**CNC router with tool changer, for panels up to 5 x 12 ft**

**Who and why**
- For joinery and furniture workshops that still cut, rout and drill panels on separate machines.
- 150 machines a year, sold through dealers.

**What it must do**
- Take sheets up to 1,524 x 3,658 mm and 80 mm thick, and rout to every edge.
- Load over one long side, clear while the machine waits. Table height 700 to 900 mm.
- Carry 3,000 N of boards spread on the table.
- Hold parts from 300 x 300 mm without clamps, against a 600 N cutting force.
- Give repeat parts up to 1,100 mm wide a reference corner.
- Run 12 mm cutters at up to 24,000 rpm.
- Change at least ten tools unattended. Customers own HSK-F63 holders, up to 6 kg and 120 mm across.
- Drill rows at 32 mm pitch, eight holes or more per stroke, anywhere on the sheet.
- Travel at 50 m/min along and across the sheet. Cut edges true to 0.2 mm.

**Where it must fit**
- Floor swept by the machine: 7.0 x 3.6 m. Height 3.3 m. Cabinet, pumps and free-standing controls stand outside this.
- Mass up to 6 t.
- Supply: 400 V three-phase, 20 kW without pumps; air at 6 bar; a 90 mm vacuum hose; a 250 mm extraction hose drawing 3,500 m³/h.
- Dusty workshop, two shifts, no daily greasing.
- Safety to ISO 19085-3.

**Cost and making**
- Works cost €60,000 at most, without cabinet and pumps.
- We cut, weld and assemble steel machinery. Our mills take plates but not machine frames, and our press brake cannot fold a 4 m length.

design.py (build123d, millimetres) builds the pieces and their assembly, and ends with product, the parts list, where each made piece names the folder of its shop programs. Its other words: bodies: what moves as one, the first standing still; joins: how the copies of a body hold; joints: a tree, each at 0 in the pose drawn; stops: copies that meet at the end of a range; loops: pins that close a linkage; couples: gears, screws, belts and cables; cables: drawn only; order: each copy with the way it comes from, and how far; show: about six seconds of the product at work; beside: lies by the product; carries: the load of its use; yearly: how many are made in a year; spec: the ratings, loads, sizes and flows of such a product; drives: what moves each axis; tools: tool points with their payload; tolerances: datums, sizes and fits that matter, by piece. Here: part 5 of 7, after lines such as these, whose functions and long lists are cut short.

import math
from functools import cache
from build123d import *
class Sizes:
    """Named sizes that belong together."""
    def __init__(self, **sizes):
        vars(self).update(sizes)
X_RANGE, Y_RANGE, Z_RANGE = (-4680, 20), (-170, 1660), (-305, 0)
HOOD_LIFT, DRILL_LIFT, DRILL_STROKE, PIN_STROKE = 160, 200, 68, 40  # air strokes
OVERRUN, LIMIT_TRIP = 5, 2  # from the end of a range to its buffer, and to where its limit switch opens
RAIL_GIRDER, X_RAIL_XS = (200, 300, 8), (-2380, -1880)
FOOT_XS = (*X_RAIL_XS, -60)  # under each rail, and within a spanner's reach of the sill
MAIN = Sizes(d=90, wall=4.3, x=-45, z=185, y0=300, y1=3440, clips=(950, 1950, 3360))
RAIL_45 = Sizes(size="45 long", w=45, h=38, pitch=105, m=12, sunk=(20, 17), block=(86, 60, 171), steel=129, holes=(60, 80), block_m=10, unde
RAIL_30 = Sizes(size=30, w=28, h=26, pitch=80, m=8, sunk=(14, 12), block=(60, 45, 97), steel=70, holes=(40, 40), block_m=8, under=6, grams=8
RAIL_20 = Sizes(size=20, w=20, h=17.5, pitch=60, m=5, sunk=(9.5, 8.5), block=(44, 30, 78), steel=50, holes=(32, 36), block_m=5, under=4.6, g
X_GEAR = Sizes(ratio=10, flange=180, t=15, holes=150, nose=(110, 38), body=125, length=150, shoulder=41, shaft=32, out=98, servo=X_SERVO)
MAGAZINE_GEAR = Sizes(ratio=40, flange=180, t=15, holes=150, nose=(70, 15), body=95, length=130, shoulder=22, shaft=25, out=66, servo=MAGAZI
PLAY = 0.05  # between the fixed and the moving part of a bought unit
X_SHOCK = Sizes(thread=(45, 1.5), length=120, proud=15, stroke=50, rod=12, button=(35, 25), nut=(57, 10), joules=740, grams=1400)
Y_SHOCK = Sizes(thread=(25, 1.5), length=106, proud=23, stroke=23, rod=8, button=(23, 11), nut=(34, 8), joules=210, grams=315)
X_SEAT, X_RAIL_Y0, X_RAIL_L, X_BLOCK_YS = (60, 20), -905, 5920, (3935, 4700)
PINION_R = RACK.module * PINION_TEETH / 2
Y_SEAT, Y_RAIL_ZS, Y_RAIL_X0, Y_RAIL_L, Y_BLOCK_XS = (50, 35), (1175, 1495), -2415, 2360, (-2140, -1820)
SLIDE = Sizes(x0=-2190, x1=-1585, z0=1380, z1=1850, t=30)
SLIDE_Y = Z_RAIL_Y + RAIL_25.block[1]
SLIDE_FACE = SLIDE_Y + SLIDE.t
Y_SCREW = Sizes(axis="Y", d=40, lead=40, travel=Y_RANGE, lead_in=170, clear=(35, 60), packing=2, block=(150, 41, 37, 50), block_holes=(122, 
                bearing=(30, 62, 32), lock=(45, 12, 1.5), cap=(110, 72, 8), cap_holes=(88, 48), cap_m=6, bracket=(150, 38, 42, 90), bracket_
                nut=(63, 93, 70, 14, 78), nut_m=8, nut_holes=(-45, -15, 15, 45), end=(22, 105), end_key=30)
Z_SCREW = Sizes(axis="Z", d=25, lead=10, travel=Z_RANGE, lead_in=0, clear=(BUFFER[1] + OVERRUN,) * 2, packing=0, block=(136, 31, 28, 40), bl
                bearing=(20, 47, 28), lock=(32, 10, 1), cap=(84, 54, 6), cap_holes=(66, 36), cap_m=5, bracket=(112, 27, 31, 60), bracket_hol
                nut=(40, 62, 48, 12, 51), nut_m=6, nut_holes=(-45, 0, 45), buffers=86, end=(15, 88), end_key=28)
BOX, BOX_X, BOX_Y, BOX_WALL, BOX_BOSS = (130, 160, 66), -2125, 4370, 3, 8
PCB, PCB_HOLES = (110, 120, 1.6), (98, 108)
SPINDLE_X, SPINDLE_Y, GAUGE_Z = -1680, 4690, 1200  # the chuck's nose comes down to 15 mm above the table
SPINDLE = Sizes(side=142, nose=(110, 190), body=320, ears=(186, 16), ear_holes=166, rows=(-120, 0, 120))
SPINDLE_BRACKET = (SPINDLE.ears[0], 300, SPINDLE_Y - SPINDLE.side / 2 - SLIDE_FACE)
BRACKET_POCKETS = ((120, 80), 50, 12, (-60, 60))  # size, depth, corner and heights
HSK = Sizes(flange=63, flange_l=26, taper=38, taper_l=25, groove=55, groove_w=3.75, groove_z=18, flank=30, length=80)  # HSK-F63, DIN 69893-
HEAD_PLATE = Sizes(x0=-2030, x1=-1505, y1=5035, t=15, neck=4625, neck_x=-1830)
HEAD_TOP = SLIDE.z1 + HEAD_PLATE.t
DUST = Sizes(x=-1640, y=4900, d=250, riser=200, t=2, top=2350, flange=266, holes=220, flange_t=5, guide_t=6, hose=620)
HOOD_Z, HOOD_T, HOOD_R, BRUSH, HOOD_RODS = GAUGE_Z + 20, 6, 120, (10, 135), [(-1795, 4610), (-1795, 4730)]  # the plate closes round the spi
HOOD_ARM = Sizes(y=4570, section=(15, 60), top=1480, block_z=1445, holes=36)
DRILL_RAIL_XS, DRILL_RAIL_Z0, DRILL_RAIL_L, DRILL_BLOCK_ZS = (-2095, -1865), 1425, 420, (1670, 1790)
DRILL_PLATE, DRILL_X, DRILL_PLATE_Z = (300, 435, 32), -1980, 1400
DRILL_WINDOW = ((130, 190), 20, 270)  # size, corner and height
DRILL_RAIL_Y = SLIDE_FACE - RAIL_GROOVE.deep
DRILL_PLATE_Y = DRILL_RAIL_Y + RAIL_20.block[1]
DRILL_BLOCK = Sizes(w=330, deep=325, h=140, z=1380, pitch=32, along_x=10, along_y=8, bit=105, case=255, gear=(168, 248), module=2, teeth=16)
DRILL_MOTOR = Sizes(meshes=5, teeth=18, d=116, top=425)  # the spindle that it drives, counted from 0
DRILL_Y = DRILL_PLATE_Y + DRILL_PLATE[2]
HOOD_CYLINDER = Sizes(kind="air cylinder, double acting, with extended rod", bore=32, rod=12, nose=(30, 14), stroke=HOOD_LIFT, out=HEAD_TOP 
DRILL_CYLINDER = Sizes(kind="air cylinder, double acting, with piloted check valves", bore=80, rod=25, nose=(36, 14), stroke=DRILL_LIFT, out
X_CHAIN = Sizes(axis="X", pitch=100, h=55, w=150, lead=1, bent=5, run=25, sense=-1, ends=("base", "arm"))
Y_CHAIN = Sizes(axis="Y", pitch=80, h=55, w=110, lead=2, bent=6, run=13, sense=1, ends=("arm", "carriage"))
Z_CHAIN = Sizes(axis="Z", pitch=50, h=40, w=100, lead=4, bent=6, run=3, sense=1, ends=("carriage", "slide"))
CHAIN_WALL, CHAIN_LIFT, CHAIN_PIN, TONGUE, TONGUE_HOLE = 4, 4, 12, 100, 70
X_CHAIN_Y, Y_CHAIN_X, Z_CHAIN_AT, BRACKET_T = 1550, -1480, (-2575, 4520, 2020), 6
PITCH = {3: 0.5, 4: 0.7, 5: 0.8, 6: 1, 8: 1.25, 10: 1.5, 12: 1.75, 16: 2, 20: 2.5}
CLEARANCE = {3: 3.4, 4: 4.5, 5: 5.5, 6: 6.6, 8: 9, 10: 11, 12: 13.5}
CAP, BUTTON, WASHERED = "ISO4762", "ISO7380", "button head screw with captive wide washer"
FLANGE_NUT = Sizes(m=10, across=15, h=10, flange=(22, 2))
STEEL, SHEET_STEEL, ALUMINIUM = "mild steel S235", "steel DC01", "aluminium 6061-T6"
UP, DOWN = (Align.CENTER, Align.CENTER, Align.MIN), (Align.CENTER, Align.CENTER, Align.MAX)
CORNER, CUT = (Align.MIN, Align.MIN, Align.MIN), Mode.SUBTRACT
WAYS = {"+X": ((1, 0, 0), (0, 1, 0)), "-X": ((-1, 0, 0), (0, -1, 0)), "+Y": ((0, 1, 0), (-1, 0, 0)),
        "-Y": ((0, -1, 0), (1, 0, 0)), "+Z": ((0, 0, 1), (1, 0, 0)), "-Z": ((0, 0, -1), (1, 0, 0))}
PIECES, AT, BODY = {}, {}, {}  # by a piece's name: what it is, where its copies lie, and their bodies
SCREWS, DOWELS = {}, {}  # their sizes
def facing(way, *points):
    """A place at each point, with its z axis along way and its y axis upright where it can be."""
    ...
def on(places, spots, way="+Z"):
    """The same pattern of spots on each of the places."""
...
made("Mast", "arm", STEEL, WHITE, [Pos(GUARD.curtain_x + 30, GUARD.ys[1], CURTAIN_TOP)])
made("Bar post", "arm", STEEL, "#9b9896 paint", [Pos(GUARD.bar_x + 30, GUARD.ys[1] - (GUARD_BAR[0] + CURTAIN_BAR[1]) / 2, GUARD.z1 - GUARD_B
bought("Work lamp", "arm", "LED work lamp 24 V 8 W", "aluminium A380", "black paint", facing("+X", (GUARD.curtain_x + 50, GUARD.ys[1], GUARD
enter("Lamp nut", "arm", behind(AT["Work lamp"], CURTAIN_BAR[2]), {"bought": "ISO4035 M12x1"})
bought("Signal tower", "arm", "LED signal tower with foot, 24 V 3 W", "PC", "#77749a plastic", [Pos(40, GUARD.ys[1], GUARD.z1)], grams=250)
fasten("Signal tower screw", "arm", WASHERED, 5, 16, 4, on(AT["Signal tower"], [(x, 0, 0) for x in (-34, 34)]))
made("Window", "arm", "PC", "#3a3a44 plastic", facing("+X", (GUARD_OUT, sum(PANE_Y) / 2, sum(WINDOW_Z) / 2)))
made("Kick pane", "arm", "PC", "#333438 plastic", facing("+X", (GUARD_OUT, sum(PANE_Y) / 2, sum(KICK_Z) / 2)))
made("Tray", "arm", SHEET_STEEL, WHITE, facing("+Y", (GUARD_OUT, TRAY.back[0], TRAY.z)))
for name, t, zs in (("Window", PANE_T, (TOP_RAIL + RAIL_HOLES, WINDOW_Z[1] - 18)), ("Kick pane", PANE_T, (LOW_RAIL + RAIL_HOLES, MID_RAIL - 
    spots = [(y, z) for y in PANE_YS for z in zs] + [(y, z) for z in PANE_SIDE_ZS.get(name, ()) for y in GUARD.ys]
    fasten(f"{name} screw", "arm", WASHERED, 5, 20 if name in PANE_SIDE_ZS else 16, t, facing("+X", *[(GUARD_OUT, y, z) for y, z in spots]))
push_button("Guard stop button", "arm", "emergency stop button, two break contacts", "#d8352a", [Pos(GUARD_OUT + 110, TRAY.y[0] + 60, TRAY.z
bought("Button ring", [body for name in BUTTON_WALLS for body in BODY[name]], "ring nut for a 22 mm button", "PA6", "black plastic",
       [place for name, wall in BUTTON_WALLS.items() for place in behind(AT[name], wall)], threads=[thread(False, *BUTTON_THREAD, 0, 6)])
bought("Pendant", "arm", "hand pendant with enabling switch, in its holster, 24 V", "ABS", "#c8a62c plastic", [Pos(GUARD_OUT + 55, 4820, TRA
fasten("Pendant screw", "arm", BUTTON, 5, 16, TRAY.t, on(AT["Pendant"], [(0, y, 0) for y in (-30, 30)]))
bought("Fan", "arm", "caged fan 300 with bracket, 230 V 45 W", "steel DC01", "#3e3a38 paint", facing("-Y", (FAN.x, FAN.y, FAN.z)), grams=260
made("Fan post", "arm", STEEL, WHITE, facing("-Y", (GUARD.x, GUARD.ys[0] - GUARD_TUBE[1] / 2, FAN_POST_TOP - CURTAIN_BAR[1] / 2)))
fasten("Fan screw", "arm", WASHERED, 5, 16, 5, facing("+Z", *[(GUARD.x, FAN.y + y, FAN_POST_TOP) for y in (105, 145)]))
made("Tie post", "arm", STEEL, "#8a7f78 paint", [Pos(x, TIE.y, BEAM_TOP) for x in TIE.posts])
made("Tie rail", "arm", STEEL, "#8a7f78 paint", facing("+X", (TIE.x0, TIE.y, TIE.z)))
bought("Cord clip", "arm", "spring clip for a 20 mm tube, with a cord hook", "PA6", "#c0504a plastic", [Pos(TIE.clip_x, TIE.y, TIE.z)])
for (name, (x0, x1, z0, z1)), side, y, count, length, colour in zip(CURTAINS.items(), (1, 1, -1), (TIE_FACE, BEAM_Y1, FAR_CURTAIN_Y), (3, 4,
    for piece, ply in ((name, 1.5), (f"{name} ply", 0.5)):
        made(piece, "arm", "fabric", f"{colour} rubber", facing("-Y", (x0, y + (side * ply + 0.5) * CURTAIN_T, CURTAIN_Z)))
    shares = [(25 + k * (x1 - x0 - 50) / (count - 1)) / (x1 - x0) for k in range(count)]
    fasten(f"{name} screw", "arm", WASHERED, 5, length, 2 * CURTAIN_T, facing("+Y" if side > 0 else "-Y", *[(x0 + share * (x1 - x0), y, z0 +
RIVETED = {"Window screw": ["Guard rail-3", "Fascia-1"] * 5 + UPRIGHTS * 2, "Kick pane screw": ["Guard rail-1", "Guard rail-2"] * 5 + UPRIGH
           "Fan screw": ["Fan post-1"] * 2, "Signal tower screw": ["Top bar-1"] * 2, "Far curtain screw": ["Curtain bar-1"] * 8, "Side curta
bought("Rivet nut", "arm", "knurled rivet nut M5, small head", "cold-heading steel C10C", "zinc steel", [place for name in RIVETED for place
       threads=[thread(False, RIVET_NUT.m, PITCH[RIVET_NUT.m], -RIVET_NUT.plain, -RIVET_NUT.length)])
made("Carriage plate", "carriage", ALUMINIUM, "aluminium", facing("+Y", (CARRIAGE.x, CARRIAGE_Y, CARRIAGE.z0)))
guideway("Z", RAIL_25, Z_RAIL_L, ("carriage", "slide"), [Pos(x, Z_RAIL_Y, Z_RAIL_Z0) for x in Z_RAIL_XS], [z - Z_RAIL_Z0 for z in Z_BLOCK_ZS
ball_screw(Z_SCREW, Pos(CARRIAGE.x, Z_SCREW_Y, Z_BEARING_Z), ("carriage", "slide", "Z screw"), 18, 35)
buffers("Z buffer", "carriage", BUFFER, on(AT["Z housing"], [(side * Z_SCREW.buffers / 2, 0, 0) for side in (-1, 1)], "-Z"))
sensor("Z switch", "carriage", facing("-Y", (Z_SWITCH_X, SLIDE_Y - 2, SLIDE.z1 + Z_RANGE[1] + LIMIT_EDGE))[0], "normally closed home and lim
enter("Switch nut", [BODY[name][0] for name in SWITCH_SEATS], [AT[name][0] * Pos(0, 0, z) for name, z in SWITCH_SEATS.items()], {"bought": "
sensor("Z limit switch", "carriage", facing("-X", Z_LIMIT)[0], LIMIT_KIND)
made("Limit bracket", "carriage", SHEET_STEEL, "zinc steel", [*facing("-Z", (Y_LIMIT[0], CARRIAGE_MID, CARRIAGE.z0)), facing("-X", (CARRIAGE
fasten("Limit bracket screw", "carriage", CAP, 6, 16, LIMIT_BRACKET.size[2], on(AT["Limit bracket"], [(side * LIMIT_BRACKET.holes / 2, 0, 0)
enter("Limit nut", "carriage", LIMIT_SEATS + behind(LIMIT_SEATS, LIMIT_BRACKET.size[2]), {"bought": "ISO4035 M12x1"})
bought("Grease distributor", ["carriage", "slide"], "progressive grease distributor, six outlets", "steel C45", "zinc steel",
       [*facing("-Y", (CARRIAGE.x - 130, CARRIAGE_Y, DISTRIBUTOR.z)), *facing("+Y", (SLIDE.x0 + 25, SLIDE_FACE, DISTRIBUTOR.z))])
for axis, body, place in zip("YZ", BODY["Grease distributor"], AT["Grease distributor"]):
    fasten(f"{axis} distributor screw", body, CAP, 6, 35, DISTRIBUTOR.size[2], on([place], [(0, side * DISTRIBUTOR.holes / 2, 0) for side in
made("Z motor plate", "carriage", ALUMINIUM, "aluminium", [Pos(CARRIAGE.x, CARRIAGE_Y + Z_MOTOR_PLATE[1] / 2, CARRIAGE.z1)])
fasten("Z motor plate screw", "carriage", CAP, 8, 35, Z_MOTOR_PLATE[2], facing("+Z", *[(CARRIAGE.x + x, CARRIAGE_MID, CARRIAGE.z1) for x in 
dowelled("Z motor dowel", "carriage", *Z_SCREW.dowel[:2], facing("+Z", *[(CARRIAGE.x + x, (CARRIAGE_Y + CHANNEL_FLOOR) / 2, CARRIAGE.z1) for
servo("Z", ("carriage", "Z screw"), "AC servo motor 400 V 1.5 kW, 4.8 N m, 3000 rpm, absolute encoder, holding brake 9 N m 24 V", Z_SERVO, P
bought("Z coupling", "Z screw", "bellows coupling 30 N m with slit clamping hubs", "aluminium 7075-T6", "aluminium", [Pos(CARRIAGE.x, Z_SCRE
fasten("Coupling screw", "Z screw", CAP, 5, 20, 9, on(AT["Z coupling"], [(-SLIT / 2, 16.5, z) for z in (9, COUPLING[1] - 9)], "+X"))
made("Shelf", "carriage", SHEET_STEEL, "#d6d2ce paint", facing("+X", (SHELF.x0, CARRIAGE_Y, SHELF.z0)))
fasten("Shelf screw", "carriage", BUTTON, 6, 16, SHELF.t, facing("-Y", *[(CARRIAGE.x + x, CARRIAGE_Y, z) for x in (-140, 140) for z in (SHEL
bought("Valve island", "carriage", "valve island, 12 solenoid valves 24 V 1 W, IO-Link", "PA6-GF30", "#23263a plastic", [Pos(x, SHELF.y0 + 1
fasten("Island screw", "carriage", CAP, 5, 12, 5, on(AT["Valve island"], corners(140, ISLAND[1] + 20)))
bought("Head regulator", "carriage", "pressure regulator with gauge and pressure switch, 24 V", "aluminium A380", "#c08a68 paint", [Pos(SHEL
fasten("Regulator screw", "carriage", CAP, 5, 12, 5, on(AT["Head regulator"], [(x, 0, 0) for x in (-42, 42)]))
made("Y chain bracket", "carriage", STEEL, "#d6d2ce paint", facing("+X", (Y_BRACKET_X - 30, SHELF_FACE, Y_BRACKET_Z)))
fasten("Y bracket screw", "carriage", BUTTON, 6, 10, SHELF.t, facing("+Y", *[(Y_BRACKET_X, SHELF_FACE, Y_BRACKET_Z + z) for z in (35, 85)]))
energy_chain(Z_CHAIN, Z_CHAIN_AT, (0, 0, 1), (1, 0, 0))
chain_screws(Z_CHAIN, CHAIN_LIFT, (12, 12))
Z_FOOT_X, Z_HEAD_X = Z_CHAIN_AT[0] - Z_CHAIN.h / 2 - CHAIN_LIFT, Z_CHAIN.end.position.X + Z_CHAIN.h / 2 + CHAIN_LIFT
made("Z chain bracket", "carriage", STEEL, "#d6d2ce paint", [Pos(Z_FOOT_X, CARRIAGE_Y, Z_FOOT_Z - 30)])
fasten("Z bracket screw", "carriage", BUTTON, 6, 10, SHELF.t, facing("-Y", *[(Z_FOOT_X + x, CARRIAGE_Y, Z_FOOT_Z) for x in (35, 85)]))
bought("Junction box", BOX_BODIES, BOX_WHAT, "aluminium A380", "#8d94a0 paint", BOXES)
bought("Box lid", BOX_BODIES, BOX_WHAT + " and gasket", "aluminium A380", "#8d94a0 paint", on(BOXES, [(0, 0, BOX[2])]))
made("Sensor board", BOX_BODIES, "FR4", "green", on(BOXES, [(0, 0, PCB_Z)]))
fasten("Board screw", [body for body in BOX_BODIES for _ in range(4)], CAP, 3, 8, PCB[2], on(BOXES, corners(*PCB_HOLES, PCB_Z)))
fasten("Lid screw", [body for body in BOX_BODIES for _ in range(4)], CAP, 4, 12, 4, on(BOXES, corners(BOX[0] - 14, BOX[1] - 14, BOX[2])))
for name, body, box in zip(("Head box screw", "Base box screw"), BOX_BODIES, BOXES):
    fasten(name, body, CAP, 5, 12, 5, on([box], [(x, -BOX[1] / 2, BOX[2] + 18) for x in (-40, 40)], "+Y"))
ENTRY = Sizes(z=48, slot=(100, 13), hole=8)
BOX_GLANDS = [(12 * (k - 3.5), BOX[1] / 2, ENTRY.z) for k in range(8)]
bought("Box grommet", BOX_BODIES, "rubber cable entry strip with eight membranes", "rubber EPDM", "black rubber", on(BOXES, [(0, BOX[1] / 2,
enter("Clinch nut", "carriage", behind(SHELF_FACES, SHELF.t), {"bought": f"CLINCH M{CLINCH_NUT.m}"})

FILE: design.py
@cache
def make_box_grommet():
    """Each membrane grips the cable that is pushed through it; drawn as open holes."""
    with BuildPart() as part:
        for z0, z1, rim in ((0, 2, 3), (-BOX_WALL, 0, 0), (-BOX_WALL - 2, -BOX_WALL, 1)):
            with BuildSketch(Plane.XY.offset(z0)):
                RectangleRounded(*[side + 2 * rim for side in ENTRY.slot], 5 + rim)
            extrude(amount=z1 - z0)
        hole(facing("+Z", *[(x, 0, 2) for x, _, _ in BOX_GLANDS]), ENTRY.hole, BOX_WALL + 4)
    return part.part


@cache
def make_box_lid():
    with BuildPart() as part:
        pad((BOX[0], BOX[1] - 5.2, 4), 5)
        cleared("Box lid", "Lid screw")
    return part.part


@cache
def make_sensor_board():
    with BuildPart() as part:
        pad(PCB, 3)
        hole(facing("+Z", *corners(*PCB_HOLES, PCB[2])), 3.2, PCB[2])
    return part.part


# ================================================================ Z slide with the spindle, the dust hood and the drill block

BRACKET_Z = GAUGE_Z + SPINDLE.nose[1] + SPINDLE.body / 2
SPINDLE_WHAT = "motor spindle 9 kW, 7.2 N m, 24000 rpm, HSK-F63, long nose, 230 V cooling fan, drawbar with air release and taper blow, sealing air, encoder and clamp sensors"
made("Slide plate", "slide", ALUMINIUM, "aluminium", facing("+Y", (SLIDE.x1, SLIDE_Y, SLIDE.z0)))
made("Spindle bracket", "slide", ALUMINIUM, "aluminium", facing("+Y", (SPINDLE_X, SLIDE_FACE, BRACKET_Z)))
fasten("Bracket screw", "slide", CAP, 10, 70, 50, on(AT["Spindle bracket"], [(x, z, 0) for x in (-42, 42) for z in SPINDLE.rows]))
bought("Spindle", "slide", SPINDLE_WHAT, "aluminium 6061-T6", "#4a4c52 paint", [SPINDLE_AT], grams=24000)
bought("Spindle shaft", "spindle", SPINDLE_WHAT, "alloy steel 42CrMo4", "steel", [SPINDLE_AT], grams=7000)
fasten("Spindle screw", "slide", CAP, 8, 35, SPINDLE.ears[1], on(AT["Spindle bracket"], [(side * SPINDLE.ear_holes / 2, z, SPINDLE_BRACKET[2]) for side in (-1, 1) for z in SPINDLE.rows]))
for name, face, apart in (("Bracket dowel", 0, 270), ("Spindle dowel", SPINDLE_BRACKET[2], 240)):
    dowelled(name, "slide", 8, 24, on(AT["Spindle bracket"], [(0, side * apart / 2, face) for side in (-1, 1)]))
made("Head plate", "slide", ALUMINIUM, "aluminium", [Pos(HEAD_PLATE.x0, SLIDE_Y, SLIDE.z1)])
# The heads are sunk, so that the upper Z buffers have their stroke under the motor plate
fasten("Head plate screw", "slide", CAP, 8, 25, 6, facing("+Z", *[(x, SLIDE_Y + SLIDE.t / 2, SLIDE.z1) for x in (-2010, -1920, -1830, -1720, -1620)]))
DUST_FLANGE_Z = HEAD_TOP + DUST.guide_t
made("Riser guide", "slide", "acetal (POM)", "black plastic", [Pos(DUST.x, DUST.y, HEAD_TOP)])
made("Dust flange", "slide", "aluminium 5052-H32", "#b4b8c2 paint", [Pos(DUST.x, DUST.y, DUST_FLANGE_Z)])
made("Dust pipe", "slide", "aluminium 6063-T6", "#b4b8c2 paint", [Pos(DUST.x, DUST.y, DUST_FLANGE_Z + DUST.flange_t)])
fasten("Dust flange screw", "slide", BUTTON, 6, 20, DUST.guide_t + DUST.flange_t, on(AT["Riser guide"], corners(DUST.holes, DUST.holes)))
bought("Dust hose", "slide", "dust hose 250, wire reinforced", "TPU", "#cfd0da plastic", [Pos(DUST.x, DUST.y, DUST.top - 60)], grams=1500)
bought("Dust clip", "slide", "band clamp 260", "stainless steel 304", "#55565e paint", [Pos(DUST.x, DUST.y, DUST.top - 35)])
made("Slide chain bracket", "slide", STEEL, "#d6d2ce paint", facing("-Y", (SLIDE.x0, Z_CHAIN_AT[1] + Z_CHAIN.w / 2, SLIDE.z1)))
fasten("Slide bracket screw", "slide", CAP, 6, 16, BRACKET_T, facing("-X", *[(SLIDE.x0, SLIDE_Y + SLIDE.t / 2, SLIDE.z1 - z) for z in (30, 90)]))

air_cylinder("Hood", ("slide", "hood"), HOOD_CYLINDER, [Pos(x, y, HEAD_TOP) for x, y in HOOD_RODS], 600)
made("Hood plate", "hood", "aluminium 5052-H32", "aluminium", [Pos(SPINDLE_X, SPINDLE_Y, HOOD_Z)])
made("Riser", "hood", "aluminium 6063-T6", "aluminium", [Pos(DUST.x, DUST.y, HOOD_Z + HOOD_T)])
HOOD_EYES = [Pos(x, y, HOOD_Z + HOOD_T) for x, y in HOOD_RODS]
bought("Hood nut", "hood", f"flange nut DIN 6923 M{FLANGE_NUT.m}", "bolt steel 23MnB4", "zinc steel", behind(HOOD_EYES, HOOD_T) + HOOD_EYES, threads=[thread(False, FLANGE_NUT.m, PITCH[FLANGE_NUT.m], 0, FLANGE_NUT.h)])
# A rail on the spindle bracket guides the hood; the cylinders only lift it.
HOOD_RAIL = Sizes(x=SPINDLE_X + SPINDLE_BRACKET[0] / 2, z=BRACKET_Z - SPINDLE_BRACKET[1] / 2, length=SPINDLE_BRACKET[1])
guideway("Hood", RAIL_20, HOOD_RAIL.length, ("slide", "hood"), [Pos(HOOD_RAIL.x, HOOD_ARM.y, HOOD_RAIL.z) * Rot(0, 0, -90)], [HOOD_ARM.block_z - HOOD_RAIL.z], 20, 20, HOOD_ARM.section[0], covered=False)
made("Hood arm", "hood", ALUMINIUM, "aluminium", [Pos(HOOD_RAIL.x + RAIL_20.block[1] + HOOD_ARM.section[0] / 2, HOOD_ARM.y, HOOD_Z + HOOD_T)])
fasten("Hood arm screw", "hood", CAP, 6, 20, HOOD_T, on(AT["Hood arm"], [(0, side * HOOD_ARM.holes / 2, 0) for side in (-1, 1)], "-Z"))
HOOD_APART, HOOD_TURN = math.hypot(DUST.x - SPINDLE_X, DUST.y - SPINDLE_Y), math.degrees(math.atan2(DUST.y - SPINDLE_Y, DUST.x - SPINDLE_X))
BRUSH_RS = (SPINDLE.nose[0] / 2 + 30, HOOD_R)
bought("Brush", "hood", f"strip brush, nylon, {BRUSH[1]} long, in its channel", "PA6", "#2a2a2c plastic", [Pos(SPINDLE_X, SPINDLE_Y, HOOD_Z) * Rot(0, 0, HOOD_TURN)], grams=500)
BRUSH_HOLES = [(x + (r - BRUSH[0] / 2) * math.cos(turn), (r - BRUSH[0] / 2) * math.sin(turn), 0) for x, r, turns in ((0, BRUSH_RS[0], (135, 225)), (HOOD_APART, BRUSH_RS[1], (-90, 0, 90))) for turn in map(math.radians, turns)]
fasten("Brush screw", "hood", BUTTON, 4, 16, HOOD_T, on(AT["Brush"], BRUSH_HOLES))
takes("Brush", "Brush screw")

guideway("Drill", RAIL_20, DRILL_RAIL_L, ("slide", "drill unit"), [Pos(x, DRILL_RAIL_Y, DRILL_RAIL_Z0) for x in DRILL_RAIL_XS], [z - DRILL_RAIL_Z0 for z in DRILL_BLOCK_ZS], 20, 20, 15, covered=False)
air_cylinder("Drill lift", ("slide", "drill unit"), DRILL_CYLINDER, [Pos(DRILL_X, DRILL_PLATE_Y + DRILL_PLATE[2] / 2, HEAD_TOP)], 2500)
made("Drill plate", "drill unit", ALUMINIUM, "aluminium", facing("+Y", (DRILL_X, DRILL_PLATE_Y, DRILL_PLATE_Z)))
DRILL_WHAT = "drill head: motor 400 V 1.7 kW, 2760 rpm, on a gearbox with 18 spindles at 32 mm, each with its air cylinder, bore 28"
# The drills' field runs from the table's rear edge to 190 mm short of its front edge; in that strip the spindle bores, with a drill from the magazine.
DRILL_CORNER = (DRILL_BLOCK.pitch * (DRILL_BLOCK.along_x - 1) / 2 - 15, 40)
DRILLS = [(DRILL_CORNER[0] - k * DRILL_BLOCK.pitch, DRILL_CORNER[1], 0) for k in reversed(range(DRILL_BLOCK.along_x))] + [(DRILL_CORNER[0], DRILL_CORNER[1] + (k + 1) * DRILL_BLOCK.pitch, 0) for k in range(DRILL_BLOCK.along_y)]
DRILL_MOTOR_AT = Pos(DRILLS[DRILL_MOTOR.meshes]) * Pos(0, DRILL_BLOCK.module * (DRILL_BLOCK.teeth + DRILL_MOTOR.teeth) / 2, 0)
QUILL_BODIES, DRILL_BODIES = ([f"{name} {k + 1}" for k in range(len(DRILLS))] for name in ("quill", "drill"))
bought("Drill head", "drill unit", DRILL_WHAT, "aluminium 6061-T6", "aluminium", [Pos(DRILL_X, DRILL_Y, DRILL_BLOCK.z)], grams=27000)
bought("Drill rotor", "drill motor", DRILL_WHAT, "steel C45", "steel", [AT["Drill head"][0] * DRILL_MOTOR_AT * Rot(0, 0, -90)], grams=3000)
bought("Drill quill", QUILL_BODIES, DRILL_WHAT, "steel C45", "steel", on(AT["Drill head"], DRILLS))
for hand, odd, colour in (("Right", 0, "black paint"), ("Left", 1, "orange paint")):  # neighbours turn opposite ways, and their threads have that hand
    places = [place * Rot(0, 0, odd * 180 / DRILL_BLOCK.teeth) for place in AT["Drill quill"][odd::2]]
    bought(f"{hand} drill spindle", DRILL_BODIES[odd::2], DRILL_WHAT, "steel C45", "steel", places, threads=[thread(False, 10, 1.5, -45, -25)])
    bought(f"{hand} drill", DRILL_BODIES[odd::2], f"dowel drill 8 x 60, M10 shank, {hand.lower()} hand", "tool steel O1", colour, places, threads=[thread(True, 10, 1.5, -45, -30)])
fasten("Drill head screw", "drill unit", CAP, 8, 30, 15, on(AT["Drill head"], [(x, 0, z) for x in (-70, 70) for z in (45, 115)], "-Y"))
takes("Drill head", "Drill head screw")
dowelled("Drill head dowel", "drill unit", 8, 24, on(AT["Drill head"], [(x, 0, 80) for x in (-120, 120)], "+Y"))


@cache
def make_slide_plate():
    with BuildPart() as part:
        Box(SLIDE.x1 - SLIDE.x0, SLIDE.z1 - SLIDE.z0, SLIDE.t, align=CORNER)
        cleared("Slide plate", "Z block screw", "Z nut bracket screw", sunk=SLIDE.t)
        tapped("Slide plate", "Bracket screw", through=SLIDE.t)
        rail_grooves("Slide plate", "Drill rail", RAIL_20, SLIDE.z1 - SLIDE.z0)
        tapped("Slide plate", "Drill rail screw", "Head plate screw", "Slide bracket screw", "Z distributor screw")
        reamed("Slide plate", "Bracket dowel")
    return part.part


@cache
def make_spindle_bracket():
    size, depth, radius, rows = BRACKET_POCKETS
    with BuildPart() as part:
        Box(*SPINDLE_BRACKET, align=UP)
        window("Spindle bracket", on(AT["Spindle bracket"], [(0, z, SPINDLE_BRACKET[2]) for z in rows]), *size, depth, radius)
        cleared("Spindle bracket", "Bracket screw", sunk=SPINDLE_BRACKET[2])
        tapped("Spindle bracket", "Spindle screw", "Hood rail screw")
        located("Spindle bracket", "Bracket dowel")
        located("Spindle bracket", "Spindle dowel")
    return part.part


def shaft_outline(gap=0):
    """Nose, front bearing seats, rotor and rear bearing seats."""
    top = SPINDLE.nose[1] + SPINDLE.body
    steps = [(HSK.flange / 2, 0, 14), (27.5, 14, 170), (38, 170, top - 90), (17.5, top - 90, top)]
    return [(0, 0), *[point for r, z0, z1 in steps for point in ((r + gap, z0 - gap * (r > 30 and z0 > 0)), (r + gap, z1 + gap * (r > 30)))], (0, top)]


@cache
def make_spindle():
    s, half = SPINDLE, SPINDLE.side / 2
    z0, z1 = s.nose[1], s.nose[1] + s.body
    with BuildPart() as part:
        turned((0, 15), (s.nose[0] / 2 - 4, 15), (s.nose[0] / 2, 19), (s.nose[0] / 2, z0), (0, z0))
        with BuildSketch(Plane.XY.offset(z0)) as body:
            Rectangle(s.side, s.side)
            chamfer(body.vertices().group_by(Axis.Y)[-1], 14)
        extrude(amount=s.body)
        slab((-s.ears[0] / 2, s.ears[0] / 2), (-half, s.ears[1] - half), (z0 + 10, z1 - 10))
        turned((0, z1), (56, z1), (56, z1 + 62), (66, z1 + 62), (66, z1 + 118), (58, z1 + 126), (0, z1 + 126))  # release cylinder and fan cowl
        slab((-48, 48), (half, half + 28), (z1 - 110, z1 - 10))  # terminal box
        with Locations(*[(side * half, y, z0 + s.body / 2) for side in (-1, 1) for y in range(-30, 50, 15)]):
            Box(10, 6, s.body - 40, mode=CUT)
        turned(*shaft_outline(PLAY), mode=CUT)
        cleared("Spindle", "Spindle screw")
        reamed("Spindle", "Spindle dowel")
    return part.part


@cache
def make_spindle_shaft():
    with BuildPart() as part:
        turned(*shaft_outline())
        turned((0, 0), (taper_r(0) + 1, 0), (taper_r(1), 1), (taper_r(HSK.taper_l), HSK.taper_l), (0, HSK.taper_l), mode=CUT)
        rod(27.9, 8, HSK.taper_l)  # the drawbar's gripper
    return part.part


@cache
def make_head_plate():
    p = HEAD_PLATE
    outline = [(p.x0, SLIDE_Y), (p.x1, SLIDE_Y), (p.x1, p.y1), (DUST.x - DUST.flange / 2, p.y1), (p.neck_x, HOOD_RODS[1][1] + 30), (p.neck_x, p.neck), (p.x0, p.neck)]
    with BuildPart() as part:
        with BuildSketch() as face:
            Polygon(*[(x - p.x0, y - SLIDE_Y) for x, y in outline], align=None)
            fillet(face.vertices(), 12)
        extrude(amount=p.t)
        bore("Head plate", AT["Riser guide"], DUST.riser + 6, p.t)
        bore("Head plate", [Pos(SPINDLE_X + 20, SPINDLE_Y - 20, HEAD_TOP)], 140, p.t)
        bore("Head plate", AT["Hood cylinder"], HOOD_CYLINDER.nose[0], p.t)
        bore("Head plate", AT["Drill lift cylinder"], DRILL_CYLINDER.nose[0], p.t)
        cleared("Head plate", "Head plate screw", sunk=p.t)
        tapped("Head plate", "Dust flange screw", "Head hub screw", through=p.t)
    return part.part


@cache
def make_riser_guide():
    with BuildPart() as part:
        pad((DUST.flange, DUST.flange, DUST.guide_t), 12)
        rod(DUST.riser + 2, 0, DUST.guide_t, CUT)
        cleared("Riser guide", "Dust flange screw")
    return part.part


@cache
def make_dust_flange():
    with BuildPart() as part:
        pad((DUST.flange, DUST.flange, DUST.flange_t), 12)
        rod(DUST.riser + 6, 0, DUST.flange_t, CUT)
        cleared("Dust flange", "Dust flange screw")
    return part.part

DUST_PIPE_L, RISER_L = DUST.top - DUST_FLANGE_Z - DUST.flange_t, HEAD_TOP + 40 - HOOD_Z - HOOD_T


@cache
def make_dust_pipe():
    return make_pipe(DUST.d, DUST.t, DUST_PIPE_L)


@cache
def make_riser():
    return make_pipe(DUST.riser, DUST.t, RISER_L)


@cache
def make_dust_hose():
    """The first length of the hose to the extractor."""
    r = DUST.d / 2
    with BuildPart() as part:
        ribs = [(r + 3 + k % 2, z) for k, z in enumerate(range(60, DUST.hose + 60, 20))]
        turned((r, 0), (r + 3, 0), *ribs, (r, ribs[-1][1]))
    return part.part


@cache
def make_dust_clip():
    return make_clip(DUST.d + 6, 36)


@cache
def make_slide_chain_bracket():
    t, x, top = BRACKET_T, Z_HEAD_X - SLIDE.x0, Z_CHAIN.end.position.Z - TONGUE_HOLE + 25 - SLIDE.z1
    with BuildPart() as part:
        folded([(-t / 2, -110), (-t / 2, 10), (x + t / 2, 10), (x + t / 2, top)], t, Z_CHAIN.w)
        cleared("Slide chain bracket", "Slide bracket screw")
        tapped("Slide chain bracket", "Z chain head screw", through=t)
    return part.part

@cache
def make_hood_plate():
    with BuildPart() as part:
        with BuildSketch(Rot(0, 0, HOOD_TURN)):
            two_circles(BRUSH_RS[0] + 2, BRUSH_RS[1] + 2, HOOD_APART)
        with BuildSketch():
            with Locations((HOOD_RODS[0][0] - SPINDLE_X - 18, (HOOD_RODS[0][1] + HOOD_RODS[1][1]) / 2 - SPINDLE_Y)):
                RectangleRounded(120, HOOD_RODS[1][1] - HOOD_RODS[0][1] + 36, 12, align=(Align.MIN, Align.CENTER))
            with Locations((0, HOOD_ARM.y - HOOD_ARM.section[1] / 2 - 4 - SPINDLE_Y)):
                RectangleRounded(HOOD_RAIL.x + RAIL_20.block[1] + HOOD_ARM.section[0] + 4 - SPINDLE_X, 300, 5, align=(Align.MIN, Align.MIN))
        extrude(amount=HOOD_T)
        rod(SPINDLE.nose[0] + 4, 0, HOOD_T, CUT)
        bore("Hood plate", AT["Riser"], DUST.riser - 3 * DUST.t, HOOD_T)
        bore("Hood plate", HOOD_EYES, CLEARANCE[HOOD_CYLINDER.stud[0]], HOOD_T)
        cleared("Hood plate", "Brush screw", "Hood arm screw")
    return part.part


@cache
def make_hood_arm():
    with BuildPart() as part:
        Box(*HOOD_ARM.section, HOOD_ARM.top - HOOD_Z - HOOD_T, align=UP)
        cleared("Hood arm", "Hood block screw")
        tapped("Hood arm", "Hood arm screw")
    return part.part


@cache
def make_brush():
    with BuildPart() as part:
        with BuildSketch():
            two_circles(*BRUSH_RS, HOOD_APART)
            two_circles(*[r - BRUSH[0] for r in BRUSH_RS], HOOD_APART, CUT)
        extrude(amount=-BRUSH[1])
        tapped("Brush", "Brush screw")
    return part.part


@cache
def make_drill_plate():
    (w, h, t), (size, radius, height) = DRILL_PLATE, DRILL_WINDOW
    with BuildPart() as part:
        slab((-w / 2, w / 2), (0, h), (0, t))
        window("Drill plate", on(AT["Drill plate"], [(0, height, t)]), *size, t, radius)
        cleared("Drill plate", "Drill block screw", "Drill head screw", sunk=t)
        located("Drill plate", "Drill head dowel")
        rod_end = facing("+Y", (0, h, t / 2))
        hole(rod_end, DRILL_CYLINDER.stud[0], DRILL_CYLINDER.stud[1] + 4)
        hole(rod_end, core(DRILL_CYLINDER.stud[0]), DRILL_CYLINDER.stud[1] + 8)
    return part.part


QUILL_TOP = DRILL_STROKE + 24


def gear_room(teeth):
    return DRILL_BLOCK.module * (teeth + 2) + 1


def drill_rotor_body(gap=0):
    """The shaft and the rotor's drum; gap: the room round them."""
    (r, low, high), shaft = (32 + gap, DRILL_BLOCK.case + 15 - gap, DRILL_MOTOR.top - 25 + gap), 10 + gap
    turned((0, DRILL_BLOCK.gear[1]), (shaft, DRILL_BLOCK.gear[1]), (shaft, low), (r, low), (r, high), (shaft, high), (shaft, DRILL_MOTOR.top), (0, DRILL_MOTOR.top))


@cache
def make_drill_head():
    b, (cx, cy), motor = DRILL_BLOCK, DRILL_CORNER, DRILL_MOTOR
    x0, x1, room, rotor_room = cx + 21 - b.w, cx + 21, make_quill_room(), make_rotor_room()
    with BuildPart() as part:
        plate([(x0, 0), (x1, 0), (x1, b.deep), (cx - 45, b.deep), (cx - 45, 230), (x0 + 70, 230), (x0, 110)], b.h)
        plate([(x0, cy - 21), (x1, cy - 21), (x1, b.deep), (cx - 21, b.deep), (cx - 21, cy + 21), (x0, cy + 21)], b.case - b.h, b.h)
        with Locations(DRILL_MOTOR_AT):
            rod(motor.d, b.h, motor.top)
            with Locations((0, 0, b.case + 10)), PolarLocations(motor.d / 2 + 2, 16):
                Box(8, 4, motor.top - b.case - 50, align=UP)
            add(rotor_room, mode=CUT)
        with Locations(*DRILLS):
            add(room, mode=CUT)
        tapped("Drill head", "Drill head screw")
        reamed("Drill head", "Drill head dowel")
    return part.part


@cache
def make_quill_room():
    """The ways of one quill, its piston, its spindle and its gear."""
    (z0, z1), gear = DRILL_BLOCK.gear, gear_room(DRILL_BLOCK.teeth) / 2
    with BuildPart() as part:
        turned((0, 0), (11 + PLAY, 0), (11 + PLAY, 4), (14 + PLAY, 4), (14 + PLAY, QUILL_TOP), (8.5, QUILL_TOP), (8.5, z0 - DRILL_STROKE - 1), (gear, z0 - DRILL_STROKE - 1), (gear, z1 + 1), (0, z1 + 1))
    return part.part


@cache
def make_rotor_room():
    with BuildPart() as part:
        drill_rotor_body(PLAY)
        rod(gear_room(DRILL_MOTOR.teeth), DRILL_BLOCK.gear[0] - 1, DRILL_BLOCK.gear[1] + 1)
    return part.part


@cache
def make_drill_rotor():
    with BuildPart() as part:
        drill_rotor_body()
        spur_gear(DRILL_BLOCK.module, DRILL_MOTOR.teeth, *DRILL_BLOCK.gear)
    return part.part


@cache
def make_drill_quill():
    with BuildPart() as part:
        rod(22, -8, QUILL_TOP)
        rod(28, QUILL_TOP - 20, QUILL_TOP)
        rod(12 + 2 * PLAY, -8, QUILL_TOP, CUT)
    return part.part


@cache
def make_drill_spindle():
    with BuildPart() as part:
        rod(20, -45, -8 - PLAY)
        rod(12, -8 - PLAY, QUILL_TOP + PLAY)
        rod(16, QUILL_TOP + PLAY, DRILL_BLOCK.gear[0])
        spur_gear(DRILL_BLOCK.module, DRILL_BLOCK.teeth, *DRILL_BLOCK.gear)
        rod(10, -45, -25, CUT)
    return part.part


@cache
def make_dowel_drill():
    tip = -DRILL_BLOCK.bit
    with BuildPart() as part:
        turned((0, tip), (1, tip + 2), (4, tip + 2), (4, -53), (7, -50), (7, -45), (5, -45), (5, -30), (0, -30))
        for side in (-1, 1):
            slab((0, side * 5), (side * 1.5, side * 5), (tip, -60), CUT)
    return part.part


# ================================================================ joins


def every(*names):
    """All copies of those pieces; a copy's own name stands for itself."""
    return [copy for name in names for copy in ([f"{name}-{k + 1}" for k in range(len(AT[name]))] if name in AT else [name])]


def joined(how, firsts, seconds):
    """Each of the first to each of the second."""
    return [[a, b, how] for a in every(*firsts) for b in every(*seconds)]


def paired(how, firsts, seconds):
    """The first to the first, the second to the second."""
    return [[a, b, how] for a, b in zip(every(*firsts), every(*seconds), strict=True)]


BEARERS, WEBS = ["End plenum", "Plenum", "End bearer", "Bearer"], ["Near web", "Far web"]
TABLE_PLATES, PLENUMS = ["First table plate", "Table plate"], ["End plenum", "Plenum"]
DOWEL_SEATS = {"Y housing dowel": "Far web", "Z housing dowel": "Carriage plate", "Z motor dowel": "Carriage plate", "Bracket dowel": "Slide plate", "Spindle dowel": "Spindle",
               "Drill head dowel": "Drill head", "Fork dowel": "Magazine disc"}
JOINS = [
    *joined("weld", ["Sleeper"], ["Table girder", "Rail girder", "Sill"]),
    *joined("weld", ["End sleeper"], ["Rail girder"]),
    *paired("weld", ["Foot boss"], [sleeper for sleeper in every("Sleeper") for _ in FOOT_XS] + ["End sleeper"] * len(X_RAIL_XS)),
    *joined("weld", ["Sill cap"], ["Sill"]),
    *paired("weld", ["Sleeper"], 3 * ["Ledge plate-1"] + 3 * ["Ledge plate-2"]),
    *paired("weld", ["Girder cap", "Girder stub"], ["Table girder"] * 2 + ["Girder stub"] + ["Rail girder"] * 2),
    *joined("weld", ["Rail web", "X stop"], ["Rail girder"]),
    *joined("weld", ["Middle web"], ["Rail girder-2", "Table girder-2"]),
    *joined("weld", ["Table web"], ["Table girder"]),
    *paired("weld", GIRDER_WEBS, ["Sleeper", "End sleeper", "Sleeper", "Sleeper"]),
    *joined("weld", ["Edge rib"], ["Table girder-1", "Edge tube-1"]),
    *joined("weld", ["Cross member"], ["Table girder", "Edge tube"]),
    *paired("weld", ["Edge cap"], ["Edge tube"] * 2),
    *joined("weld", ["Chain trough"], every("Sleeper")[:4]),
    *paired("weld", ["X rail seat", "Rack seat"], ["Rail girder", "Rail girder-2"]),
    *joined("weld", ["X cam", "Box rail"], ["Rail girder-1"]),
    *joined("weld", BEARERS, ["Edge tube"]),
    *paired("weld", ["Bearer cap"], BEARERS * 2),
    *paired("weld", ["Spigot"], PLENUMS),
    *paired("weld", TABLE_PLATES * 3, [*PLENUMS, "Bearer", "Plenum", "End bearer"]),
    *joined("weld", ["Pedestal tube"], ["Pedestal foot", "Pedestal frame"]),
    *joined("weld", ["Arm foot"], [*WEBS, "Root plate", "Throat plate", "Gusset", "Magazine stand", "Lid post", "X striker", "Chain packing"]),
    *joined("weld", WEBS, ["Root plate", "Throat plate", "Diaphragm", "Soffit plate", "Tip plate", "Top plate"]),
    *joined("weld", ["Top plate"], ["Root plate", "Tip plate", "Cable duct", "Tie post"]),
    *joined("weld", ["Arm foot", "Near web"], ["Root toe", "Throat toe"]),
    *joined("weld", ["Far web"], ["Gusset", "Y rail seat", "Y stop"]),
    *joined("weld", ["Y cam"], ["Y rail seat-1"]),
    *joined("weld", ["Magazine stand"], ["Stand plate"]),
    *joined("weld", ["Guard arm"], ["Guard flange", "Guard upright-1"]),
    *joined("weld", ["Guard upright"], ["Guard rail", "Fascia"]),
    *joined("weld", ["Top bar", "Curtain bar"], ["Guard upright-2", "Drop tube"]),
    *paired("weld", ["Mast", "Bar post", "Fan post"], ["Curtain bar", "Top bar", "Guard upright-1"]),
    *joined("weld", ["Tie rail"], ["Tie post"]),
    *paired("weld", ["Dust flange", "Hood plate", "Magazine lid", "Tool shelf", "Near apron"], ["Dust pipe", "Riser", "Magazine rim", "Shelf bar", "Apron corner"]),
    *joined("weld", ["Belt guard"], ["Belt guard end"]),
    *paired("press", ["Tube plug", "Pedestal grommet", "Tip grommet", "Box grommet", "Pinion"], ["Guard upright", "Pedestal tube", "Top plate", "Junction box", "X gearbox output"]),
    *[join for dowel, seat in DOWEL_SEATS.items() for join in joined("press", [dowel], [seat])],
    *joined("press", ["Clinch nut"], ["Shelf"]),
    *paired("stake", ["Rivet nut"], [tube for tubes in RIVETED.values() for tube in tubes]),
    *joined("glue", ["Field plate", "Air tag"], ["Front apron"]),
    *paired("glue", ["X rail bed", "Rack bed", "Y rail bed"], ["X rail seat", "Rack seat", "Y rail seat"]),
    *joined("glue", ["X block bed"], ["Arm foot"]),
    *paired("glue", ["X rail strip", "Y rail strip", "Z rail strip"], ["X rail", "Y rail", "Z rail"]),
    *joined("press", ["Gasket"], ["Stop grid", "End grid-1"]),
    *joined("glue", ["Vacuum main"], ["Main cap", "Saddle"]),
    *paired("glue", ["Saddle"], ["Elbow", "Angle valve", "Tee", "Relief valve"]),
    *paired("glue", ["Short nipple-1", "Long nipple", "Short nipple-2"] * 2, ["Elbow", "Tee", "Tee", "Field valve"]),
    *joined("clamp", ["Pipe clip"], ["Vacuum main"]),
    *joined("clamp", ["Cord clip"], ["Tie rail"]),
    *paired("clamp", ["Hose clip", "Feed clip", "Dust clip"], [*HOSE_NAMES * 2, "Feed hose", "Dust hose"]),
    *paired("press", [*HOSE_NAMES * 2, "Feed hose", "Dust hose"], ["Field valve-1", "Angle valve", "Field valve-2", "Field valve-3", "Spigot", "Vacuum main", "Dust pipe"]),  # pushed on; the clips hold them
    *joined("clamp", ["Z coupling"], ["Z servo rotor", "Z ball screw"]),
    *joined("clamp", ["Tool holder-1"], ["Spindle shaft"]),  # the drawbar's gripper pulls it in from inside its taper, and lets go for a change
    *paired("snap", every("Tool holder")[1:], every("Tool fork")[1:]),
    *joined("rests", ["Work sheet"], ["Stop grid", "End grid-1"]),
]

# ================================================================ joints, gearing and drives

X, Y, Z = [1, 0, 0], [0, 1, 0], [0, 0, 1]
CHAINS = {"X": X_CHAIN, "Y": Y_CHAIN, "Z": Z_CHAIN}
ALONG = {"X": Y, "Y": X, "Z": Z}
PIN_BODIES = BODY["Stop pin rod"]


def point(place):
    return [round(value, 3) for value in place.position]


def axis_of(place):
    return [round(value, 6) for value in place.z_axis.direction]


def joint(name, kind, parent, body, place, axis=None, travel=None, **words):
    return {"name": name, "type": kind, "on": parent, "moves": body, "at": point(place), "axis": axis or axis_of(place), **({"range": list(travel)} if travel else {}), **words}


def to_buffers(travel):
    return (travel[0] - OVERRUN, travel[1] + OVERRUN)


def chain_joints(c):
    """A link bends one way only, from straight to its stop."""
    limits = [(-turn - (4 if k else 0), 180 / c.bent + 2 - turn) for k, turn in enumerate(chain_turns(c))]
    return [joint(body, "hinge", parent, body, place, travel=limit, limp=True) for parent, body, place, limit in zip([c.ends[0], *c.bodies], c.bodies, c.links, limits)]


JOINTS = [
    *[joint(body, "slide", "base", body, place, Z, (0, PIN_STROKE)) for body, place in zip(PIN_BODIES, AT["Stop pin rod"])],
    joint("X", "slide", "base", "arm", AT["X block"][0], ALONG["X"], to_buffers(X_RANGE)),
    joint("Y", "slide", "arm", "carriage", AT["Y block"][0], ALONG["Y"], to_buffers(Y_RANGE)),
    joint("Z", "slide", "carriage", "slide", AT["Z block"][0], ALONG["Z"], to_buffers(Z_RANGE)),
    joint("spindle", "hinge", "slide", "spindle", SPINDLE_AT),
    joint("magazine", "hinge", "arm", "magazine", AT["Magazine hub"][0]),
    joint("hood", "slide", "slide", "hood", AT["Hood cylinder"][0], Z, (0, HOOD_LIFT)),
    joint("drill unit", "slide", "slide", "drill unit", AT["Drill block"][0], Z, (-DRILL_LIFT, 0)),
    *[joint(body, "slide", "drill unit", body, place, Z, (-DRILL_STROKE, 0)) for body, place in zip(QUILL_BODIES, AT["Drill quill"])],
    joint("drill motor", "hinge", "drill unit", "drill motor", AT["Drill rotor"][0]),
    *[joint(body, "hinge", quill, body, place) for quill, body, place in zip(QUILL_BODIES, DRILL_BODIES, AT["Drill quill"])],
    joint("X pinion", "hinge", "arm", "X pinion", X_GEAR_AT),
    joint("X rotor", "hinge", "arm", "X rotor", X_GEAR_AT),
    joint("Y screw", "hinge", "arm", "Y screw", AT["Y ball screw"][0], X),
    joint("Y rotor", "hinge", "arm", "Y rotor", Y_MOTOR_AT),
    joint("Z screw", "hinge", "carriage", "Z screw", AT["Z ball screw"][0]),
    joint("magazine rotor", "hinge", "arm", "magazine rotor", MAGAZINE_AT, Z),
    *[hinge for c in CHAINS.values() for hinge in chain_joints(c)],
]
LOOPS = [{"between": [c.ends[1], c.bodies[-1]], "at": point(c.end), "axis": axis_of(c.end), "type": "slot", "along": ALONG[name]} for name, c in CHAINS.items()]
DRILL_SPINDLES = [copy for pair in zip(every("Right drill spindle"), every("Left drill spindle")) for copy in pair]
COUPLES = [
    {"follows": "X pinion", "drive": "X", "ratio": -math.degrees(1 / PINION_R), "between": ["Pinion-1", "Rack-1"], "unit": True},
    {"follows": "X rotor", "drive": "X pinion", "ratio": X_GEAR.ratio, "between": ["X gearbox input-1", "X gearbox output-1"], "unit": True},
    {"follows": "Y screw", "drive": "Y", "ratio": -360 / Y_SCREW.lead, "between": ["Y ball screw-1", "Y ball nut-1"], "unit": True},
    {"follows": "Y rotor", "drive": "Y screw", "between": ["Motor pulley-1", "Screw pulley-1"], "belt": "Y belt-1"},
    {"follows": "Z screw", "drive": "Z", "ratio": -360 / Z_SCREW.lead, "between": ["Z ball screw-1", "Z ball nut-1"], "unit": True},
    {"follows": "magazine rotor", "drive": "magazine", "ratio": MAGAZINE_GEAR.ratio, "between": ["Magazine gearbox input-1", "Magazine gearbox output-1"], "unit": True},
    {"follows": DRILL_BODIES[DRILL_MOTOR.meshes], "drive": "drill motor", "ratio": -DRILL_MOTOR.teeth / DRILL_BLOCK.teeth, "between": [DRILL_SPINDLES[DRILL_MOTOR.meshes], "Drill rotor-1"]},
    *[{"follows": DRILL_BODIES[k], "drive": DRILL_BODIES[k - step], "ratio": -1, "between": [DRILL_SPINDLES[k], DRILL_SPINDLES[k - step]]}
      for step, end in ((-1, -1), (1, len(DRILLS))) for k in range(DRILL_MOTOR.meshes + step, end, step)],
]


def stops(name, travel, lower, upper=None):
    return [{"joint": name, "at": end, "between": list(pair)} for end, pair in zip(travel, (lower, upper or lower))]


STOPS = [
    *stops("X", to_buffers(X_RANGE), ("X striker-1", "X buffer-1"), ("X striker-1", "X buffer-2")),
    *stops("Y", to_buffers(Y_RANGE), ("Y striker-1", "Y buffer-1"), ("Y striker-1", "Y buffer-3")),
    *stops("Z", to_buffers(Z_RANGE), ("Z nut bracket-1", "Z buffer-3"), ("Z nut bracket-1", "Z buffer-1")),
    *stops("hood", (0, HOOD_LIFT), ("Hood rod-1", "Hood cylinder-1")),
    *stops("drill unit", (-DRILL_LIFT, 0), ("Drill lift rod-1", "Drill lift cylinder-1")),
    *[stop for body, quill in zip(QUILL_BODIES, every("Drill quill")) for stop in stops(body, (-DRILL_STROKE, 0), (quill, "Drill head-1"))],
    *[stop for body, pair in zip(PIN_BODIES, zip(every("Stop pin rod"), every("Stop pin cylinder"))) for stop in stops(body, (0, PIN_STROKE), pair)],
]


def drive(name, fixed, moving, rated, peak, speed, **words):
    return {"joint": name, "by": every(fixed)[:1] + every(moving)[:1], "rated": rated, "peak": peak, "speed": speed, **words}


DRIVES = [
    drive("X", "X servo", "X servo rotor", 3450, 10000, 940, brake=True),
    drive("Y", "Y servo", "Y servo rotor", 1810, 5400, 1000, brake=True),
    drive("Z", "Z servo", "Z servo rotor", 2710, 8100, 333, brake=True),
    drive("spindle", "Spindle", "Spindle shaft", 7.2, 9, 144000),
    drive("magazine", "Magazine servo", "Magazine servo rotor", 86, 200, 180),
    drive("hood", "Hood cylinder", "Hood rod", 750, 750, 300),  # both cylinders together
    drive("drill unit", "Drill lift cylinder", "Drill lift rod", 2720, 2720, 300),
    drive("drill motor", "Drill head", "Drill rotor", 5.9, 12, 16560),
    *[drive(body, "Drill head", quill, 230, 230, 300) for body, quill in zip(QUILL_BODIES, every("Drill quill"))],
    *[drive(body, cylinder, pin, 260, 260, 200) for body, cylinder, pin in zip(PIN_BODIES, every("Stop pin cylinder"), every("Stop pin rod"))],
]

# ================================================================ order of assembly


def put(way, travel, *names):
    return [{"put": every(*names), "from": list(WAYS[way][0]), "travel": travel}]


def singly(way, travel, *names):
    return [step for copy in every(*names) for step in put(way, travel, copy)]


def led(path, *names):
    """path: straight moves, from the place outward."""
    return [{"put": every(*names), "path": [list(move) for move in path]}]


def laid(how, *names):
    return [{"put": [copy], "in_place": how} for copy in every(*names)]


def fitted(*names, travel=0, sense=1):
    """Screws and fittings go in along their own axes; those of one kind that point one way go in together."""
    steps = {}
    for copy in every(*names):
        name, number = copy.rsplit("-", 1)
        way = [sense * value for value in axis_of(AT[name][int(number) - 1])]
        steps.setdefault((name, *way), {"put": [], "from": way, "travel": travel or SCREWS[name].length + 5})["put"].append(copy)
    return list(steps.values())


def group(name, *steps):
    return [{"group": name, "steps": [step for some in steps for step in some]}]


def first(*names):
    return [{"put": every(*names)}]


def guideway_steps(axis, s, way, shift):
    """The blocks are pushed aside for the screws that lie under them."""
    blocks, screws = AT[f"{axis} block"], dict(zip(every(f"{axis} rail screw"), AT[f"{axis} rail screw"]))
    hidden = [copy for copy, place in screws.items() if any((place.position - block.position).length < s.block[2] / 2 + 20 for block in blocks)]
    steps = put(way, 80, f"{axis} rail", f"{axis} block") + fitted(*[copy for copy in screws if copy not in hidden], travel=50) + fitted(*hidden, travel=50)
    steps[-1]["aside"] = dict.fromkeys(every(f"{axis} block"), shift)
    return steps


def box_steps(k):
    screws = slice(4 * k - 4, 4 * k)
    return group(f"junction box {k}", first(f"Junction box-{k}"), put("+Z", 12, f"Box grommet-{k}"), put("-Y", 80, f"Sensor board-{k}"), fitted(*every("Board screw")[screws], travel=70),
                 put("+Z", 170, f"Box lid-{k}"), fitted(*every("Lid screw")[screws]))


def screw_steps(axis, driven, far):
    """A ball screw is built up on the bench with its nut, bracket, housings and bearings; driven, far: the sides of its two ends."""
    s, name = {"Y": Y_SCREW, "Z": Z_SCREW}[axis], lambda piece, k="": f"{axis} {piece}{k}"
    steps = first(name("ball screw"), name("ball nut")) + put(driven, -s.nut_z + s.end[1] + 10, name("nut bracket")) + fitted(name("nut screw"))
    for k, side in ((1, driven), (2, far)):
        housing = name("housing", f"-{k}")
        if s is Z_SCREW:
            steps += group(f"Z end {k}", first(housing), fitted(*every("Z buffer")[2 * k - 2:2 * k], travel=15))
            housing = f"@Z end {k}"
        steps += put(side, 140, housing) + put(side, 110, name("bearing outer ring", f"-{k}"), name("bearing inner ring", f"-{k}")) + put(side, 70, name("lock nut", f"-{k}"))
    return group(f"{axis} screw unit", steps, put(driven, 70, name("bearing cap")), fitted(name("cap screw")))


def chain_steps(axis, foot_way, head_way):
    nuts = fitted("X chain foot nut", travel=12) if axis == "X" else []
    return put(foot_way, 30, f"{axis} chain foot") + fitted(f"{axis} chain foot screw") + nuts + put(head_way, 30, f"{axis} chain head") + fitted(f"{axis} chain head screw") + laid("opened", f"{axis} chain link")


BASE_STEPS = [
    first("Sleeper", "End sleeper"), put("-Z", 20, "Foot boss"), put("+Z", 50, "Table girder", "Rail girder", "Chain trough"), put("+Z", 320, *GIRDER_WEBS, "X stop", "Girder stub"), put("+X", 50, "Sill"), singly("+Z", 320, "Ledge plate"),
    put("+X", 20, "Edge rib"), put("-X", 20, "Box rail"), put("+Z", 50, "Cross member", "X rail seat", "X cam"), put("+Z", 50, "Rack seat"), put("+Z", 160, "Edge tube"), fitted("Sill cap", "Girder cap", "Edge cap", travel=20),
    box_steps(2), put("+Z", 500, "@junction box 2"), fitted("Base box screw"),
    group("table frame", first(*BEARERS), singly("+Z", 30, *TABLE_PLATES), put("-Z", 30, "Spigot"), fitted("Bearer cap", travel=20)), put("+Z", 100, "@table frame"),
    group("feet", first("Levelling foot"), put("+Z", 70, "Foot nut")), put("-Z", 70, "@feet"), put("+Z", 30, "Deck board"), fitted("Deck screw"),
    laid("poured", "X rail bed", "Rack bed"), guideway_steps("X", RAIL_45, "+Z", [0, -260, 0]), put("-Y", X_RAIL_L, "X rail strip"), put("+Z", 50, "Rack"), fitted("Rack screw"),
    fitted("X buffer", travel=X_SHOCK.length), fitted("X buffer nut", travel=100),
    group("terminal box", first("Terminal box"), put("-Y", 20, "Entry plate"), fitted("Entry plate screw"), fitted("Entry plate nut", travel=12)), put("-X", 50, "@terminal box"), fitted("Terminal box screw"),
    group("socket lid", first("Connector plate"), fitted("Cabinet socket", "Air bulkhead", travel=30), fitted("Cabinet socket screw"), fitted("Bulkhead nut", travel=25)),
    put("-X", 40, "@socket lid"), fitted("Connector plate screw"), put("-X", 10, "Earth lug-1"), fitted("Earth screw-1"),
]
VACUUM_STEPS = [
    group("vacuum manifold", first("Vacuum main"), put("-Y", MAIN.y1, "Pipe clip"), put("+Y", 50, "Main cap"), put("+Z", 60, "Saddle"), put("+Z", 50, "Elbow", "Tee", "Angle valve", "Relief valve"),
          fitted("Short nipple", "Long nipple", "Field valve", travel=40), put("-Y", 80, "Feed hose"), put("+Y", 40, "Feed clip")),
    led([(0, 0, 5), (250, 0, 0)], "@vacuum manifold"), fitted("Pipe clip screw"),
    *[put("+Y" if heading > 0 else "-Y", 35, clip) for clip, (_, heading, _) in zip(every("Hose clip"), HOSES)], led([(0, 0, -115), (560, 0, 0)], *every("Hose clip")[len(HOSES):]), laid("threaded", *HOSE_NAMES),
]
TABLE_STEPS = [
    singly("+Z", 40, "Stop grid", "End grid", "Middle grid", "Corner grid"), fitted("Grid screw", travel=35), fitted("Port plug", travel=15), put("+Z", 30, "Stop ring"),
    *[led([(0, 0, -45), (500, 0, 0)], *pair) for pair in zip(every("Stop pin cylinder"), every("Stop pin rod"))],
    fitted("Field switch", travel=15), put("-Z", 20, "Switch hub-2"), fitted("Table hub screw"),
    group("front apron", first("Front apron"), put("+X", 20, "Field plate", "Air tag", "Port strip"), fitted("Port strip screw", "Tie screw"), fitted("Port strip nut", "Tie nut", "Strip fitting", travel=12),
          fitted("Field button", "Vacuum coupling", "Air coupling", travel=45), fitted("Coupling nut", travel=12), fitted(*every("Button ring")[:4], travel=35)),
    put("+X", 60, "@front apron"), put("-X", 40, "Rear apron"), group("near apron", first("Near apron"), put("-Y", 20, "Apron corner")), put("-Y", 20, "@near apron"), put("+Y", 20, "Far apron"),
    fitted("Front apron screw", "Rear apron screw", "Near apron screw", "Far apron screw"), group("tool shelf", first("Tool shelf"), put("-Y", 20, "Shelf bar")), put("-Y", 20, "@tool shelf"), fitted("Tool shelf screw"),
]
ARM_STEPS = [
    group("arm weldment", first("Arm foot"), put("+Z", 20, "Far web"), put("-Y", 20, "Root plate", "Throat plate", "Diaphragm"), put("-Y", 20, "Soffit plate"), put("-Y", 20, "Near web"),
          put("+Z", 20, "Top plate"), put("+X", 20, "Tip plate"), put("+Y", 20, "Y rail seat", "Y stop"), put("-Z", 20, "Y cam"), put("+Z", 20, "Gusset", "Root toe", "Throat toe", "Magazine stand", "Lid post", "Cable duct", "Tie post"),
          put("+Z", 20, "Stand plate"), put("+Z", 20, "Tie rail"), put("-Z", 20, "X striker", "Chain packing"), laid("poured", "X block bed", "Y rail bed")),
    put("+Z", 100, "@arm weldment"), fitted("X block screw"), put("+Z", 40, "X switch", "X limit switch"), fitted("Switch nut-1", "Switch nut-5", travel=70), put("-X", 10, "Earth lug-2"), fitted("Earth screw-2"), put("+Z", 25, "Tip grommet"),
    group("X drive", first("X gearbox", "X gearbox output", "X gearbox input"), put("-Z", 100, "X motor plate"), fitted("X gearbox screw"), put("-Z", 40, "Pinion"), put("-Z", 10, "X shaft washer"),
          fitted("X shaft screw"), put("+Z", 70, "X servo", "X servo rotor"), fitted("X servo screw")),
    put("+Z", 120, "@X drive"), fitted("X motor plate screw"), group("pinion guard", first("Pinion guard"), fitted("Pinion greaser", "Greaser nut", travel=15)),
    led([(-130, 0, 0), (0, 250, 0)], "@pinion guard"), fitted("Pinion guard screw"), put("+Z", 20, "Grease pump"), fitted("Grease pump screw"),
    group("magazine drive", first("Magazine gearbox", "Magazine gearbox output", "Magazine gearbox input"), put("-Z", 50, "Magazine servo", "Magazine servo rotor"), fitted("Magazine servo screw")),
    put("+Z", 300, "@magazine drive"), fitted("Magazine gearbox screw"), put("+Z", 100, "Magazine switch"), put("+Z", 80, "Switch nut-4"),
    put("+Z", 60, "Magazine hub"), put("+Z", 10, "Magazine shaft washer"), fitted("Magazine shaft screw"),
    group("loaded disc", first("Magazine disc"), put("+Z", 20, "Fork dowel"), put("+Z", 20, "Tool fork"), fitted("Fork screw"),
          [{"put": [holder, cutter], "from": [round(value, 6) for value in pocket.x_axis.direction], "travel": 60} for holder, cutter, pocket in zip(every("Tool holder"), every("Cutter"), POCKET_AT)][1:]),
    led([(0, 0, 185), (0, 40, 0), (0, 0, 500)], "@loaded disc"), fitted("Disc screw"), group("magazine lid", first("Magazine lid"), put("-Z", 20, "Magazine rim")), led([(0, 0, 120), (0, 700, 0)], "@magazine lid"), fitted("Magazine lid screw"),
    guideway_steps("Y", RAIL_30, "+Y", [180, 0, 0]), put("-X", Y_RAIL_L, "Y rail strip"), put("+Y", 100, "Y switch"), fitted("Switch nut-2", travel=80), fitted("Y buffer", "Y buffer nut", travel=Y_SHOCK.length),
    screw_steps("Y", "-X", "+X"), put("+Y", 20, "Y housing dowel"), put("+Y", 20, "Y packing"), put("+Y", 150, "@Y screw unit"), fitted("Y housing screw", travel=100), put("-X", 70, "Belt shield"), fitted("Belt shield screw"),
    group("Y drive", first("Y servo", "Y servo rotor"), put("-X", 70, "Y motor plate"), fitted("Y servo screw"), put("-X", 50, "Motor pulley"), fitted("Motor pulley set screw", travel=25)),
    put("-X", 260, "@Y drive"), fitted("Y motor plate screw"), put("-X", 40, "Screw pulley"), fitted("Screw pulley set screw", travel=55), laid("threaded", "Y belt"),
    group("belt guard", first("Belt guard"), put("-X", 60, "Belt guard end")), put("-X", 70, "@belt guard"), fitted("Belt guard screw"),
    put("-Y", 20, "Air unit"), fitted("Air unit screw"), put("+Z", 20, "Root cover", "Tip cover"), fitted("Cover screw"),
]
